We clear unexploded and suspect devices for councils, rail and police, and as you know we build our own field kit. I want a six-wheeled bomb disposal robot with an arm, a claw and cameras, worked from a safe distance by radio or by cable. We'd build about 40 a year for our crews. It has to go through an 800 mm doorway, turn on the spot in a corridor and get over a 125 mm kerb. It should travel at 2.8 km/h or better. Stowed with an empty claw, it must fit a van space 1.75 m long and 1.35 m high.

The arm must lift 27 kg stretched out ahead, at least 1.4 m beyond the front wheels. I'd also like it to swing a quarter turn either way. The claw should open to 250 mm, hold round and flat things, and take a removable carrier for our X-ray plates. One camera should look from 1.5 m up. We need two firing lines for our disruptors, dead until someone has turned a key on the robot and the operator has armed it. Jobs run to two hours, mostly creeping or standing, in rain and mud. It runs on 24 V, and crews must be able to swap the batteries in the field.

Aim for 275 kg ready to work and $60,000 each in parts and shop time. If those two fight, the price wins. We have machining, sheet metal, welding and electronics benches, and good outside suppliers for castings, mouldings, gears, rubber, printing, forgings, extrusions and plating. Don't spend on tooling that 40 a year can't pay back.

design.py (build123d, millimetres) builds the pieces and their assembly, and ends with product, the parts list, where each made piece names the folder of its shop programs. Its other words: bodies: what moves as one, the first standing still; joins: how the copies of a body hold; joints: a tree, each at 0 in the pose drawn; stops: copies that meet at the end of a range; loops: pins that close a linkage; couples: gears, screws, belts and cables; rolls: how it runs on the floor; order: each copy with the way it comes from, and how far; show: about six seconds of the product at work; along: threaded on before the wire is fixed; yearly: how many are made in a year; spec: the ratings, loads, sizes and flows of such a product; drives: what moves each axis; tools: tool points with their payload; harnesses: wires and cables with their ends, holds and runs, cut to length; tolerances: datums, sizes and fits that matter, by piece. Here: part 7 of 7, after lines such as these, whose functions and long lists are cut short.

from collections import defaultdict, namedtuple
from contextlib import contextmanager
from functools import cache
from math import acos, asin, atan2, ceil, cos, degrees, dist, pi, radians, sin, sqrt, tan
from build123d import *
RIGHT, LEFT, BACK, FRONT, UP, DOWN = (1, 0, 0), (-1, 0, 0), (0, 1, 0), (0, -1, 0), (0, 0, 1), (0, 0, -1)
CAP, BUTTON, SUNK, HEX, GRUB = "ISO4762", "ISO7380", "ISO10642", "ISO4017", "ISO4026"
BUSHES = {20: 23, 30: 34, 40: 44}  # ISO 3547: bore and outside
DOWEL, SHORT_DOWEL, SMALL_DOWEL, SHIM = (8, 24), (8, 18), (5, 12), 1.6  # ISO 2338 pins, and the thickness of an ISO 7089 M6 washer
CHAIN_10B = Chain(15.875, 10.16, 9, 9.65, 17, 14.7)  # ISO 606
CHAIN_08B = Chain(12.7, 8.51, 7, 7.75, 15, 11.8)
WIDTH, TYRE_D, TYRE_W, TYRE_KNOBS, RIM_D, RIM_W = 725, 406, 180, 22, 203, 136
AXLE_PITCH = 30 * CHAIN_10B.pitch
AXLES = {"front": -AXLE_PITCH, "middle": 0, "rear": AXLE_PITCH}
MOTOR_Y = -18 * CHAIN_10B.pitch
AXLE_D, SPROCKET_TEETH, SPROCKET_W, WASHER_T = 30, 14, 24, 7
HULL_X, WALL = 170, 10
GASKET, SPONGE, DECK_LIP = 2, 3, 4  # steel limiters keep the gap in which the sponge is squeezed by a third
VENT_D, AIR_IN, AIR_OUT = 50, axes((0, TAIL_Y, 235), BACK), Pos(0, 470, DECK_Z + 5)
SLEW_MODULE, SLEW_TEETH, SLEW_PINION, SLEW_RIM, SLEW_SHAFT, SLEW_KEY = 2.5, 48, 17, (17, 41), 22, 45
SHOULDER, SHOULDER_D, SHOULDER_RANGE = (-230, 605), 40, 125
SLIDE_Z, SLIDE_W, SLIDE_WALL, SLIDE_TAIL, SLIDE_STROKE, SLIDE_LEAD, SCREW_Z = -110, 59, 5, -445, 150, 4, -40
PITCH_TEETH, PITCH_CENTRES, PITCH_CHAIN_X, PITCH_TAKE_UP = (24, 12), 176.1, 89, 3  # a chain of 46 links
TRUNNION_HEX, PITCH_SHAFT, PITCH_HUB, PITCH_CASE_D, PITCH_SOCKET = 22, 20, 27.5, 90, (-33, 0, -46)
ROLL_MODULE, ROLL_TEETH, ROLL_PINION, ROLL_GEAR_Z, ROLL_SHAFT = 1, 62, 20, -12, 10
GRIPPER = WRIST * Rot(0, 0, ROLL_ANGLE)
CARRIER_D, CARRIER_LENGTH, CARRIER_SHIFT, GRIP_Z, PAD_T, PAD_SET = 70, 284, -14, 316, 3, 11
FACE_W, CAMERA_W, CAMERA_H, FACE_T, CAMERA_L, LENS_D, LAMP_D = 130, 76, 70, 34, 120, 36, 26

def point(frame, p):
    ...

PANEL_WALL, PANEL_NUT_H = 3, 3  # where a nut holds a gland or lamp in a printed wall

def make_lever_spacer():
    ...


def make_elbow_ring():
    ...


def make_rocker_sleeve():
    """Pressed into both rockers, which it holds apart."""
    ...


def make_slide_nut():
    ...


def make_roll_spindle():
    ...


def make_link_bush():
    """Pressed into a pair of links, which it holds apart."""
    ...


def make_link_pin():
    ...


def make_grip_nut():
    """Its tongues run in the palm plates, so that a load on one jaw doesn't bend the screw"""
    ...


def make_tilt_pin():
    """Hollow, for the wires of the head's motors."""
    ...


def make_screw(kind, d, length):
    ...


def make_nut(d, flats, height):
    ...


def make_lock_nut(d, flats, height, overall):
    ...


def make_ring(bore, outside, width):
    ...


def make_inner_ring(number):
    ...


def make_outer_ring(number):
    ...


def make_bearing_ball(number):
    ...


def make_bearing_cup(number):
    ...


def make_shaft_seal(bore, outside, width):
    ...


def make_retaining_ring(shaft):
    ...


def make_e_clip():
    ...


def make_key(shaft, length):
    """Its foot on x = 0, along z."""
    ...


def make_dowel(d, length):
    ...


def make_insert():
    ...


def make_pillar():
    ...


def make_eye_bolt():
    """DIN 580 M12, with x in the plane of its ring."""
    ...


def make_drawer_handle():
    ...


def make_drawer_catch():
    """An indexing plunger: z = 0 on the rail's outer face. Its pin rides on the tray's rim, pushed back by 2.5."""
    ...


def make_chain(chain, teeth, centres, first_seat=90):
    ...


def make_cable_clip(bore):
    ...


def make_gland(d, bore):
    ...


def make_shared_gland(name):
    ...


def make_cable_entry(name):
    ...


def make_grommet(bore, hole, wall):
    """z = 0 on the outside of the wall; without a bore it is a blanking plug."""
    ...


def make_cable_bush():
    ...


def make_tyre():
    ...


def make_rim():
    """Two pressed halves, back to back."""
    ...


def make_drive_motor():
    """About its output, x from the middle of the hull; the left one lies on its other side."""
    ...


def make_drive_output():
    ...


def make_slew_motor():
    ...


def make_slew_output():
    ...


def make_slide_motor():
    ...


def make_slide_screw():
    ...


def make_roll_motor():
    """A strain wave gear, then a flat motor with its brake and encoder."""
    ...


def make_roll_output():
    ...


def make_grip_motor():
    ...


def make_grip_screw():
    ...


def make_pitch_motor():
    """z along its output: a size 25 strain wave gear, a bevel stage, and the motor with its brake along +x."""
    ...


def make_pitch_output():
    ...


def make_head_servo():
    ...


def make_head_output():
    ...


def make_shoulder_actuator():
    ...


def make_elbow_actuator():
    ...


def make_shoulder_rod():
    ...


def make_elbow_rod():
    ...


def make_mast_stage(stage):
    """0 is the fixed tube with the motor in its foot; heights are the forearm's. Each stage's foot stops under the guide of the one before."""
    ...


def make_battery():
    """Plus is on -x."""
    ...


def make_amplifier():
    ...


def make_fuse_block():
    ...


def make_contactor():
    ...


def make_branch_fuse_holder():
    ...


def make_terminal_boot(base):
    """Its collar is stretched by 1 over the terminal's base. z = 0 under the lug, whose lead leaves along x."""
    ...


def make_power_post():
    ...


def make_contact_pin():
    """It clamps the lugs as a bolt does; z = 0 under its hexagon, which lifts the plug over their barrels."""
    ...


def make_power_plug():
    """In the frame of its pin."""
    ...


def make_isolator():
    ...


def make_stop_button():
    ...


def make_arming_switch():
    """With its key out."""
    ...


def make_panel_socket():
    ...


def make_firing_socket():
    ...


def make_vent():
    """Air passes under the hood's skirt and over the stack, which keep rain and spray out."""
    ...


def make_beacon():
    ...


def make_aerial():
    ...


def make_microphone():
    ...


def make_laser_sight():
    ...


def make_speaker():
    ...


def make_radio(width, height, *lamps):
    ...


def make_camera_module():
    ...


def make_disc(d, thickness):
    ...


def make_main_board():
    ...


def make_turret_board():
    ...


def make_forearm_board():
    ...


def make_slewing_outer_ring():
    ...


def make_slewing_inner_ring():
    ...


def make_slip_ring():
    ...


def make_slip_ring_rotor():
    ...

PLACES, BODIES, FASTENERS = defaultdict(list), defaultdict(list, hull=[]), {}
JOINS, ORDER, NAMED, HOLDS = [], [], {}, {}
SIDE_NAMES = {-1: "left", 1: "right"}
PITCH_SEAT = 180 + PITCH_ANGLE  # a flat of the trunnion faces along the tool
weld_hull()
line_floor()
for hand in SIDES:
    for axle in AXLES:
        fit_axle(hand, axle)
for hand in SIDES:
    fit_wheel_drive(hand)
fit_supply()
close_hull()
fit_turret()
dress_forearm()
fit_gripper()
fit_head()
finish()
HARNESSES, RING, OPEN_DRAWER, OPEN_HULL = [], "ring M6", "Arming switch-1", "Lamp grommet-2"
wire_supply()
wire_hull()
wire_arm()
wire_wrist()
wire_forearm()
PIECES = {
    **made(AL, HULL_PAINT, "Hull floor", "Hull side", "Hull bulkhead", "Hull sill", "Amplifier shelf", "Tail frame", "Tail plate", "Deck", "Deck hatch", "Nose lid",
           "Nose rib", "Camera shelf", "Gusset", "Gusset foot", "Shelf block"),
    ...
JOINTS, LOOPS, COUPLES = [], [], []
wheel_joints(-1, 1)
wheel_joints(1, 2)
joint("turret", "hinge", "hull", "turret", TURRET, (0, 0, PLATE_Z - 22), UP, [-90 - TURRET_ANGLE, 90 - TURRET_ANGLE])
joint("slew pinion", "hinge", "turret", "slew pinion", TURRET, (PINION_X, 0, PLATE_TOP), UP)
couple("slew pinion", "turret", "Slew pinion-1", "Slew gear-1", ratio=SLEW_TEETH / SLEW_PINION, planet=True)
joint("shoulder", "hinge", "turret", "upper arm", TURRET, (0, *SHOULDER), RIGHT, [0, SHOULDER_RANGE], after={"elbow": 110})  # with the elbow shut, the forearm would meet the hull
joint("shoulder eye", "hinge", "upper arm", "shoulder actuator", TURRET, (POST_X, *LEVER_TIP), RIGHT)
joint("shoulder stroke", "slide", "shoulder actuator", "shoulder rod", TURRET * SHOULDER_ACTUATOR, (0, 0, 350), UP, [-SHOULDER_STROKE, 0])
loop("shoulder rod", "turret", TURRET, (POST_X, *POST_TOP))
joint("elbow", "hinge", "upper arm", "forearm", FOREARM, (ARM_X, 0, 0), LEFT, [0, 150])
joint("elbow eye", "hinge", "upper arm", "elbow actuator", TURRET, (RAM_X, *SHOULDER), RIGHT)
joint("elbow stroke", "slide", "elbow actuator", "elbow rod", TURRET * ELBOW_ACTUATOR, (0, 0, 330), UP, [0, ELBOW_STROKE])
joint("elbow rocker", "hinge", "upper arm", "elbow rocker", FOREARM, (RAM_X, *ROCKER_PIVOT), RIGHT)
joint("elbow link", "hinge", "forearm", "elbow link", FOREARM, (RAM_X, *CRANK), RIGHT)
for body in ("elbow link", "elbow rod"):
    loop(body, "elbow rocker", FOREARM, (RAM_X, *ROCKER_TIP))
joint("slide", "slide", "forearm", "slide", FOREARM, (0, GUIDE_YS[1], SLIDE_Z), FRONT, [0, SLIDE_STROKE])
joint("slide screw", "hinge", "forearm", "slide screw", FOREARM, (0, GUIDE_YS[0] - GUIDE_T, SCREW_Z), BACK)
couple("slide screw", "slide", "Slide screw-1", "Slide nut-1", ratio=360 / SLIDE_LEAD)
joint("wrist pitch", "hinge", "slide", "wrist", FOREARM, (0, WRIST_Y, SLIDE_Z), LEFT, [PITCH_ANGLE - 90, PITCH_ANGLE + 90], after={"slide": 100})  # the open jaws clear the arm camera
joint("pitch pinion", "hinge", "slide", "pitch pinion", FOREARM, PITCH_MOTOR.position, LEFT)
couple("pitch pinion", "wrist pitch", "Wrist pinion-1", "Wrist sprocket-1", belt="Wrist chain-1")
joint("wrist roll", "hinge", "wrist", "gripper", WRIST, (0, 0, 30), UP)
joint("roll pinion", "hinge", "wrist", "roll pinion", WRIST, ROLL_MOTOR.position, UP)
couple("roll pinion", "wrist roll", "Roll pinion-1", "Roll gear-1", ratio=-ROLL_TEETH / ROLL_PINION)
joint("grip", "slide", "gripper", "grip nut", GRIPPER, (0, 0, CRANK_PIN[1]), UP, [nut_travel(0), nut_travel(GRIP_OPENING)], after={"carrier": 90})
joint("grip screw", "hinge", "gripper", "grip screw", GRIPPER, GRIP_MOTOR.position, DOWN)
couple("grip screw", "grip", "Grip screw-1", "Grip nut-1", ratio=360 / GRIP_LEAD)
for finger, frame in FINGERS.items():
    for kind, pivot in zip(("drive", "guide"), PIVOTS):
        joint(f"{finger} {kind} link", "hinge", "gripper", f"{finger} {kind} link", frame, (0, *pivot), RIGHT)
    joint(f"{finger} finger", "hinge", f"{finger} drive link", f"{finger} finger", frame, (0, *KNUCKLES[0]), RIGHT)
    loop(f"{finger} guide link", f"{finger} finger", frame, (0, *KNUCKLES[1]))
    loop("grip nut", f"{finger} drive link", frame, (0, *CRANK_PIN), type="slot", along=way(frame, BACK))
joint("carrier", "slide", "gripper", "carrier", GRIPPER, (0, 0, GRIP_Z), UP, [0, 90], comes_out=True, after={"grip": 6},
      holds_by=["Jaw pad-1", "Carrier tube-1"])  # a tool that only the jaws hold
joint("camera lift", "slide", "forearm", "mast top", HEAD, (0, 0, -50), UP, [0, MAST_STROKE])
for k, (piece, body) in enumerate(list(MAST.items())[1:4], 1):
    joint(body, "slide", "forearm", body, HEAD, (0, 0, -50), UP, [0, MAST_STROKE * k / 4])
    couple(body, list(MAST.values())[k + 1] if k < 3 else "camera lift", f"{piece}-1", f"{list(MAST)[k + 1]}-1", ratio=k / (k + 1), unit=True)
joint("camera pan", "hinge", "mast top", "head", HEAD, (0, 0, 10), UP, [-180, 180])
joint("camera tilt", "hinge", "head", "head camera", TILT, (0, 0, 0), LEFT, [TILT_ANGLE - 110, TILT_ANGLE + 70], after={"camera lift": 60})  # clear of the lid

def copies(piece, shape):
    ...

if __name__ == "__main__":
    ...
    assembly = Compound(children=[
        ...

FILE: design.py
        *copies("Lever spacer", make_lever_spacer()),  # Lever spacer
        *copies("Elbow ring", make_elbow_ring()),  # Elbow ring
        *copies("Roll spindle", make_roll_spindle()),  # Roll spindle
        *copies("Link pin", make_link_pin()),  # Link pin
        *copies("Tilt pin", make_tilt_pin()),  # Tilt pin
        *copies("Rocker sleeve", make_rocker_sleeve()),  # Rocker sleeve
        *copies("Slide nut", make_slide_nut()),  # Slide nut
        *copies("Grip nut", make_grip_nut()),  # Grip nut
        *copies("Link bush", make_link_bush()),  # Link bush
        *copies("Main board", make_main_board()),  # Main board
        *copies("Turret board", make_turret_board()),  # Turret board
        *copies("Forearm board", make_forearm_board()),  # Forearm board
        *copies("Tyre", make_tyre()),  # Tyre
        *copies("Rim", make_rim()),  # Rim
        *copies("Retaining ring 20", make_retaining_ring(20)),  # Retaining ring 20
        *copies("Retaining ring 30", make_retaining_ring(30)),  # Retaining ring 30
        *copies("Axle seal", make_shaft_seal(40, 62, 7)),  # Axle seal
        *copies("Wrist seal", make_shaft_seal(52, 68, 8)),  # Wrist seal
        *copies("Washer M20", make_ring(21, 37, 3)),  # Washer M20
        *copies("Washer M6", make_ring(6.4, 12, SHIM)),  # Washer M6
        *copies("Nut M12", make_nut(12, 18, 10.8)),  # Nut M12
        *copies("Lock nut M20", make_lock_nut(20, 30, 18, 24)),  # Lock nut M20
        *copies("Lock nut M16", make_lock_nut(16, 24, 14.8, 19.6)),  # Lock nut M16
        *copies("Insert M5", make_insert()),  # Insert M5
        *copies("E-clip", make_e_clip()),  # E-clip

        *copies("Crank dowel", make_dowel(6, 36)),  # Crank dowel
        *copies("Dowel 8x24", make_dowel(*DOWEL)),  # Dowel 8x24
        *copies("Dowel 8x18", make_dowel(*SHORT_DOWEL)),  # Dowel 8x18
        *copies("Dowel 5x12", make_dowel(*SMALL_DOWEL)),  # Dowel 5x12
        *copies("Tilt bush", make_ring(12, 14, 6)),  # Tilt bush
        *copies("Bush 20x10", make_ring(20, BUSHES[20], 10)),  # Bush 20x10
        *copies("Bush 20x20", make_ring(20, BUSHES[20], 20)),  # Bush 20x20
        *copies("Bush 30x20", make_ring(30, BUSHES[30], 20)),  # Bush 30x20
        *copies("Bush 40x25", make_ring(40, BUSHES[40], 25)),  # Bush 40x25
        *copies("Front chain", make_chain(CHAIN_10B, [SPROCKET_TEETH] * 2, AXLE_PITCH + MOTOR_Y)),  # Front chain
        *copies("Middle chain", make_chain(CHAIN_10B, [SPROCKET_TEETH] * 2, -MOTOR_Y)),  # Middle chain
        *copies("Rear chain", make_chain(CHAIN_10B, [SPROCKET_TEETH] * 2, AXLE_PITCH)),  # Rear chain
        *copies("Wrist chain", make_chain(CHAIN_08B, PITCH_TEETH, PITCH_CENTRES, PITCH_SEAT)),  # Wrist chain
        *copies("Drive motor", make_drive_motor()),  # Drive motor
        *copies("Drive output", make_drive_output()),  # Drive output
        *copies("Slewing outer ring", make_slewing_outer_ring()),  # Slewing outer ring
        *copies("Slewing inner ring", make_slewing_inner_ring()),  # Slewing inner ring
        *copies("Slew motor", make_slew_motor()),  # Slew motor
        *copies("Slew output", make_slew_output()),  # Slew output
        *copies("Shoulder actuator", make_shoulder_actuator()),  # Shoulder actuator
        *copies("Shoulder rod", make_shoulder_rod()),  # Shoulder rod
        *copies("Elbow actuator", make_elbow_actuator()),  # Elbow actuator
        *copies("Elbow rod", make_elbow_rod()),  # Elbow rod
        *copies("Slide motor", make_slide_motor()),  # Slide motor
        *copies("Slide screw", make_slide_screw()),  # Slide screw
        *copies("Pitch motor", make_pitch_motor()),  # Pitch motor
        *copies("Pitch output", make_pitch_output()),  # Pitch output
        *copies("Roll motor", make_roll_motor()),  # Roll motor
        *copies("Roll output", make_roll_output()),  # Roll output
        *copies("Grip motor", make_grip_motor()),  # Grip motor
        *copies("Grip screw", make_grip_screw()),  # Grip screw
        *copies("Slip ring", make_slip_ring()),  # Slip ring
        *copies("Slip ring rotor", make_slip_ring_rotor()),  # Slip ring rotor
        *copies("Mast base", make_mast_stage(0)),  # Mast base
        *copies("Mast first stage", make_mast_stage(1)),  # Mast first stage
        *copies("Mast second stage", make_mast_stage(2)),  # Mast second stage
        *copies("Mast third stage", make_mast_stage(3)),  # Mast third stage
        *copies("Mast top stage", make_mast_stage(4)),  # Mast top stage
        *copies("Head servo", make_head_servo()),  # Head servo
        *copies("Head output", make_head_output()),  # Head output
        *copies("Battery", make_battery()),  # Battery
        *copies("Traction amplifier", make_amplifier()),  # Traction amplifier
        *copies("Fuse block", make_fuse_block()),  # Fuse block
        *copies("Branch fuse holder", make_branch_fuse_holder()),  # Branch fuse holder
        *copies("Contactor", make_contactor()),  # Contactor
        *copies("Isolator", make_isolator()),  # Isolator
        *copies("Stop button", make_stop_button()),  # Stop button
        *copies("Arming switch", make_arming_switch()),  # Arming switch
        *copies("Power post", make_power_post()),  # Power post
        *copies("Contact pin", make_contact_pin()),  # Contact pin
        *copies("Power plug", make_power_plug()),  # Power plug
        *copies("Terminal boot 18", make_terminal_boot(18)),  # Terminal boot 18
        *copies("Terminal boot 14", make_terminal_boot(14)),  # Terminal boot 14
        *copies("Charge socket", make_panel_socket()),  # Charge socket
        *copies("Tether socket", make_panel_socket()),  # Tether socket
        *copies("Firing socket", make_firing_socket()),  # Firing socket
        *copies("Warning lamp", make_beacon()),  # Warning lamp
        *copies("Aerial", make_aerial()),  # Aerial
        *copies("Microphone", make_microphone()),  # Microphone
        *copies("Laser sight", make_laser_sight()),  # Laser sight
        *copies("Speaker", make_speaker()),  # Speaker
        *copies("Data radio", make_radio(46, 128, (8, 74), (8, 48))),  # Data radio
        *copies("Video transmitter", make_radio(30, 136)),  # Video transmitter
        *copies("Camera module", make_camera_module()),  # Camera module
        *copies("Camera window", make_disc(LENS_D - 1, 3)),  # Camera window
        *copies("Camera lamp", make_disc(LAMP_D - 0.3, 23)),  # Camera lamp
        *copies("Lifting eye", make_eye_bolt()),  # Lifting eye
        *copies("Drawer handle", make_drawer_handle()),  # Drawer handle
        *copies("Drawer catch", make_drawer_catch()),  # Drawer catch
        *copies("Board pillar", make_pillar()),  # Board pillar
        *copies("Small grommet", make_grommet(6, 9, 6)),  # Small grommet
        *copies("Blanking plug", make_grommet(0, 9, 6)),  # Blanking plug
        *copies("Cable bush", make_cable_bush()),  # Cable bush
        *copies("Bearing 6206 inner ring", make_inner_ring("6206")),  # Bearing 6206 inner ring
        *copies("Bearing 6206 outer ring", make_outer_ring("6206")),  # Bearing 6206 outer ring
        *copies("Bearing 6005 inner ring", make_inner_ring("6005")),  # Bearing 6005 inner ring
        *copies("Bearing 6005 outer ring", make_outer_ring("6005")),  # Bearing 6005 outer ring
        *copies("Bearing 71909 inner ring", make_inner_ring("71909")),  # Bearing 71909 inner ring
        *copies("Bearing 71909 outer ring", make_outer_ring("71909")),  # Bearing 71909 outer ring
        *copies("Bearing GE40 inner ring", make_bearing_ball("GE40")),  # Bearing GE40 inner ring
        *copies("Bearing GE40 outer ring", make_bearing_cup("GE40")),  # Bearing GE40 outer ring
        *copies("Bearing GE35 inner ring", make_bearing_ball("GE35")),  # Bearing GE35 inner ring
        *copies("Bearing GE35 outer ring", make_bearing_cup("GE35")),  # Bearing GE35 outer ring
        *copies("Bearing GE20 inner ring", make_bearing_ball("GE20")),  # Bearing GE20 inner ring
        *copies("Bearing GE20 outer ring", make_bearing_cup("GE20")),  # Bearing GE20 outer ring
        *copies("Limiter M4", make_ring(4.3, 7, GASKET)),  # Limiter M4
        *copies("Limiter M5", make_ring(5.3, 8, GASKET)),  # Limiter M5
        *copies("Limiter M6", make_ring(6.3, 9, GASKET)),  # Limiter M6
        *copies("Vent", make_vent()),  # Vent
        *copies("Lamp grommet", make_grommet(3.5, 9, WALL)),  # Lamp grommet
        *copies("Key 8x7x45", make_key(AXLE_D, 45)),  # Key 8x7x45
        *copies("Key 8x7x28", make_key(AXLE_D, 28)),  # Key 8x7x28
        *copies("Key 6x6x45", make_key(SLEW_SHAFT, SLEW_KEY)),  # Key 6x6x45
        *copies("Key 6x6x25", make_key(PITCH_SHAFT, 25)),  # Key 6x6x25
        *copies("Key 3x3x20", make_key(ROLL_SHAFT, 20)),  # Key 3x3x20
        *copies("Cable clip 3", make_cable_clip(3)),  # Cable clip 3
        *copies("Cable clip 4", make_cable_clip(4)),  # Cable clip 4
        *copies("Cable clip 6", make_cable_clip(6)),  # Cable clip 6
        *copies("Cable clip 7", make_cable_clip(7)),  # Cable clip 7
        *copies("Cable clip 8", make_cable_clip(8)),  # Cable clip 8
        *copies("Cable clip 10", make_cable_clip(10)),  # Cable clip 10
        *copies("Cable clip 12", make_cable_clip(12)),  # Cable clip 12
        *copies("Cable clip 16", make_cable_clip(16)),  # Cable clip 16
        *copies("Panel nut M12", make_nut(12, 15, PANEL_NUT_H)),  # Panel nut M12
        *copies("Gland M12 for 4", make_gland(12, 4)),  # Gland M12 for 4
        *copies("Gland M12 for 5", make_gland(12, 5)),  # Gland M12 for 5
        *copies("Gland M12 for 6", make_gland(12, 6)),  # Gland M12 for 6
        *copies("Gland M20 for 12", make_gland(20, 12)),  # Gland M20 for 12
        *copies("Arm gland", make_shared_gland("Arm")),  # Arm gland
        *copies("Drive gland", make_shared_gland("Drive")),  # Drive gland
        *copies("Radio gland", make_shared_gland("Radio")),  # Radio gland
        *copies("Sight gland", make_shared_gland("Sight")),  # Sight gland
        *copies("Panel nut M32", make_nut(32, 36, PANEL_NUT_H)),  # Panel nut M32
        *copies("Panel nut M50", make_nut(VENT_D, 60, PANEL_NUT_H)),  # Panel nut M50
        *copies("Front cable entry", make_cable_entry("Front")),  # Front cable entry
        *copies("Rear cable entry", make_cable_entry("Rear")),  # Rear cable entry
        *copies("Button screw M4x6", make_screw(BUTTON, 4, 6)),  # Button screw M4x6
        *copies("Button screw M4x8", make_screw(BUTTON, 4, 8)),  # Button screw M4x8
        *copies("Button screw M4x10", make_screw(BUTTON, 4, 10)),  # Button screw M4x10
        *copies("Button screw M4x12", make_screw(BUTTON, 4, 12)),  # Button screw M4x12
        *copies("Button screw M4x16", make_screw(BUTTON, 4, 16)),  # Button screw M4x16
        *copies("Button screw M5x12", make_screw(BUTTON, 5, 12)),  # Button screw M5x12
        *copies("Button screw M5x16", make_screw(BUTTON, 5, 16)),  # Button screw M5x16
        *copies("Button screw M5x20", make_screw(BUTTON, 5, 20)),  # Button screw M5x20
        *copies("Button screw M5x25", make_screw(BUTTON, 5, 25)),  # Button screw M5x25
        *copies("Button screw M6x12", make_screw(BUTTON, 6, 12)),  # Button screw M6x12
        *copies("Button screw M6x16", make_screw(BUTTON, 6, 16)),  # Button screw M6x16
        *copies("Button screw M6x20", make_screw(BUTTON, 6, 20)),  # Button screw M6x20
        *copies("Button screw M8x20", make_screw(BUTTON, 8, 20)),  # Button screw M8x20
        *copies("Cap screw M3x6", make_screw(CAP, 3, 6)),  # Cap screw M3x6
        *copies("Cap screw M3x8", make_screw(CAP, 3, 8)),  # Cap screw M3x8
        *copies("Cap screw M3x10", make_screw(CAP, 3, 10)),  # Cap screw M3x10
        *copies("Cap screw M3x20", make_screw(CAP, 3, 20)),  # Cap screw M3x20
        *copies("Cap screw M3x40", make_screw(CAP, 3, 40)),  # Cap screw M3x40
        *copies("Cap screw M4x10", make_screw(CAP, 4, 10)),  # Cap screw M4x10
        *copies("Cap screw M4x12", make_screw(CAP, 4, 12)),  # Cap screw M4x12
        *copies("Cap screw M4x20", make_screw(CAP, 4, 20)),  # Cap screw M4x20
        *copies("Cap screw M4x25", make_screw(CAP, 4, 25)),  # Cap screw M4x25
        *copies("Cap screw M4x30", make_screw(CAP, 4, 30)),  # Cap screw M4x30
        *copies("Cap screw M5x12", make_screw(CAP, 5, 12)),  # Cap screw M5x12
        *copies("Cap screw M5x16", make_screw(CAP, 5, 16)),  # Cap screw M5x16
        *copies("Cap screw M5x40", make_screw(CAP, 5, 40)),  # Cap screw M5x40
        *copies("Cap screw M6x20", make_screw(CAP, 6, 20)),  # Cap screw M6x20
        *copies("Cap screw M6x25", make_screw(CAP, 6, 25)),  # Cap screw M6x25
        *copies("Cap screw M6x30", make_screw(CAP, 6, 30)),  # Cap screw M6x30
        *copies("Cap screw M6x45", make_screw(CAP, 6, 45)),  # Cap screw M6x45
        *copies("Cap screw M8x25", make_screw(CAP, 8, 25)),  # Cap screw M8x25
        *copies("Cap screw M8x75", make_screw(CAP, 8, 75)),  # Cap screw M8x75
        *copies("Countersunk screw M3x8", make_screw(SUNK, 3, 8)),  # Countersunk screw M3x8
        *copies("Countersunk screw M3x12", make_screw(SUNK, 3, 12)),  # Countersunk screw M3x12
        *copies("Countersunk screw M4x20", make_screw(SUNK, 4, 20)),  # Countersunk screw M4x20
        *copies("Countersunk screw M4x30", make_screw(SUNK, 4, 30)),  # Countersunk screw M4x30
        *copies("Countersunk screw M6x16", make_screw(SUNK, 6, 16)),  # Countersunk screw M6x16
        *copies("Countersunk screw M6x25", make_screw(SUNK, 6, 25)),  # Countersunk screw M6x25
        *copies("Countersunk screw M6x30", make_screw(SUNK, 6, 30)),  # Countersunk screw M6x30
        *copies("Countersunk screw M8x25", make_screw(SUNK, 8, 25)),  # Countersunk screw M8x25
        *copies("Countersunk screw M8x90", make_screw(SUNK, 8, 90)),  # Countersunk screw M8x90
        *copies("Countersunk screw M10x30", make_screw(SUNK, 10, 30)),  # Countersunk screw M10x30
        *copies("Countersunk screw M10x50", make_screw(SUNK, 10, 50)),  # Countersunk screw M10x50
        *copies("Hexagon screw M6x12", make_screw(HEX, 6, 12)),  # Hexagon screw M6x12
        *copies("Hexagon screw M12x20", make_screw(HEX, 12, 20)),  # Hexagon screw M12x20
        *copies("Set screw M4x4", make_screw(GRUB, 4, 4)),  # Set screw M4x4
        *copies("Set screw M4x6", make_screw(GRUB, 4, 6)),  # Set screw M4x6
        *copies("Set screw M4x12", make_screw(GRUB, 4, 12)),  # Set screw M4x12
        *copies("Set screw M4x16", make_screw(GRUB, 4, 16)),  # Set screw M4x16
        *copies("Set screw M5x10", make_screw(GRUB, 5, 10)),  # Set screw M5x10
        *copies("Set screw M8x35", make_screw(GRUB, 8, 35)),  # Set screw M8x35
    ])

product = {
    "name": "Six-wheeled bomb disposal robot",
    "yearly": 40,
    "pieces": PIECES,
    "bodies": BODIES,
    "joins": JOINS,
    "joints": JOINTS,
    "loops": LOOPS,
    "couples": COUPLES,
    "stops": [{"joint": "slide", "at": 0, "between": ["Yoke block-1", "Guide liner-2"]},
              {"joint": "slide", "at": SLIDE_STROKE, "between": ["Slide nut-1", "Guide frame-1"]},
              *[{"joint": "shoulder", "at": end, "between": ["Shoulder knuckle-1", "Shoulder stop-1"]} for end in (0, SHOULDER_RANGE)]],
    "rolls": {"along": FRONT, "wheels": [[f"{side} {axle} wheel", NAMED[f"{side} {axle} wheel"]] for side in SIDE_NAMES.values() for axle in AXLES],
              "driven_by": "left middle wheel"},
    # The shoulder is rated with the arm stretched out, where its actuator's lever is 64, and the elbow at its shortest lever, 67
    # With 27 kg there they push 16 and 10 kN, and each holds 40 kN braked.
    # The peaks of slide, roll, grip and lift are those of their drivers' current limits.
    "drives": [
        {"joint": "left drive", "by": ["Drive motor-1", "Drive output-1"], "rated": 140, "peak": 350, "speed": 250, "brake": True},
        {"joint": "right drive", "by": ["Drive motor-2", "Drive output-2"], "rated": 140, "peak": 350, "speed": 250, "brake": True},
        {"joint": "turret", "by": ["Slew motor-1", "Slew output-1"], "rated": 250, "peak": 400, "speed": 10, "brake": True},
        {"joint": "shoulder", "by": ["Shoulder actuator-1", "Shoulder rod-1"], "rated": 1280, "peak": 1600, "speed": 5, "brake": True},
        {"joint": "elbow", "by": ["Elbow actuator-1", "Elbow rod-1"], "rated": 1070, "peak": 1340, "speed": 6.5, "brake": True},
        {"joint": "slide", "by": ["Slide motor-1", "Slide screw-1"], "rated": 1200, "peak": 1550, "speed": 20},
        {"joint": "wrist pitch", "by": ["Pitch motor-1", "Pitch output-1"], "rated": 155, "peak": 230, "speed": 15, "brake": True},
        {"joint": "wrist roll", "by": ["Roll motor-1", "Roll output-1"], "rated": 30, "peak": 38, "speed": 48, "brake": True},
        {"joint": "grip", "by": ["Grip motor-1", "Grip screw-1"], "rated": 4400, "peak": 5400, "speed": 1.6},
        {"joint": "camera lift", "by": ["Mast base-1", "Mast top stage-1"], "rated": 200, "peak": 300, "speed": 25},
        {"joint": "camera pan", "by": ["Head servo-1", "Head output-1"], "rated": 3, "peak": 5, "speed": 30},
        {"joint": "camera tilt", "by": ["Head servo-2", "Head output-2"], "rated": 3, "peak": 5, "speed": 20},
    ],
    # Nothing weighs the load, so the controller always reckons with the rated 27 kg in the jaws. From the joints' absolute encoders and the main board's
    # tilt sensor it stops slew and reach where the centre of mass would come within 75 of the tyres' centre line. On the level it allows 28 degrees
    # from straight ahead at full reach; the whole slew is free only with the arm drawn in.
    "tools": [{"on": "Palm-1", "at": point(GRIPPER, (0, 0, GRIP_Z)), "payload_kg": 27}],
    # Dowels that share a load need two round holes. Before coating, these pieces are screwed together, reamed through both and marked as a set;
    "tolerances": {"together": [*[["Turret plate", foot] for foot in ("Left cheek", "Right cheek", "Shoulder stop", "Actuator post")],
                                *[[cheek, "Yoke block"] for cheek in ("Left yoke cheek", "Right yoke cheek")], ["Drive trunnion", "Wrist housing"]]},
    "harnesses": HARNESSES,
    "order": ORDER,
    "show": [
        {"move": {"left drive": 140, "right drive": 140, "camera lift": 450, "camera pan": 40}, "seconds": 1.5},
        {"move": {"turret": -30, "shoulder": 75, "elbow": 105, "wrist pitch": 20, "wrist roll": 180, "camera pan": 0, "camera tilt": -15}, "seconds": 1.5},
        {"move": {"turret": 15, "shoulder": 110, "elbow": 85, "slide": 150, "wrist pitch": 10, "wrist roll": 0}, "seconds": 1.5},
        {"move": {"grip": 16}, "seconds": 0.6},
        {"move": {"grip": 0}, "seconds": 0.6},
        {"move": {"left drive": 0, "right drive": 0, "turret": 0, "shoulder": 0, "elbow": 0, "slide": 0, "wrist pitch": 0, "camera lift": 0, "camera tilt": 0}, "seconds": 1.8},
    ],
    "spec": {"grams": 275000, "size": [WIDTH, None, 1200], "volts": 24},
}
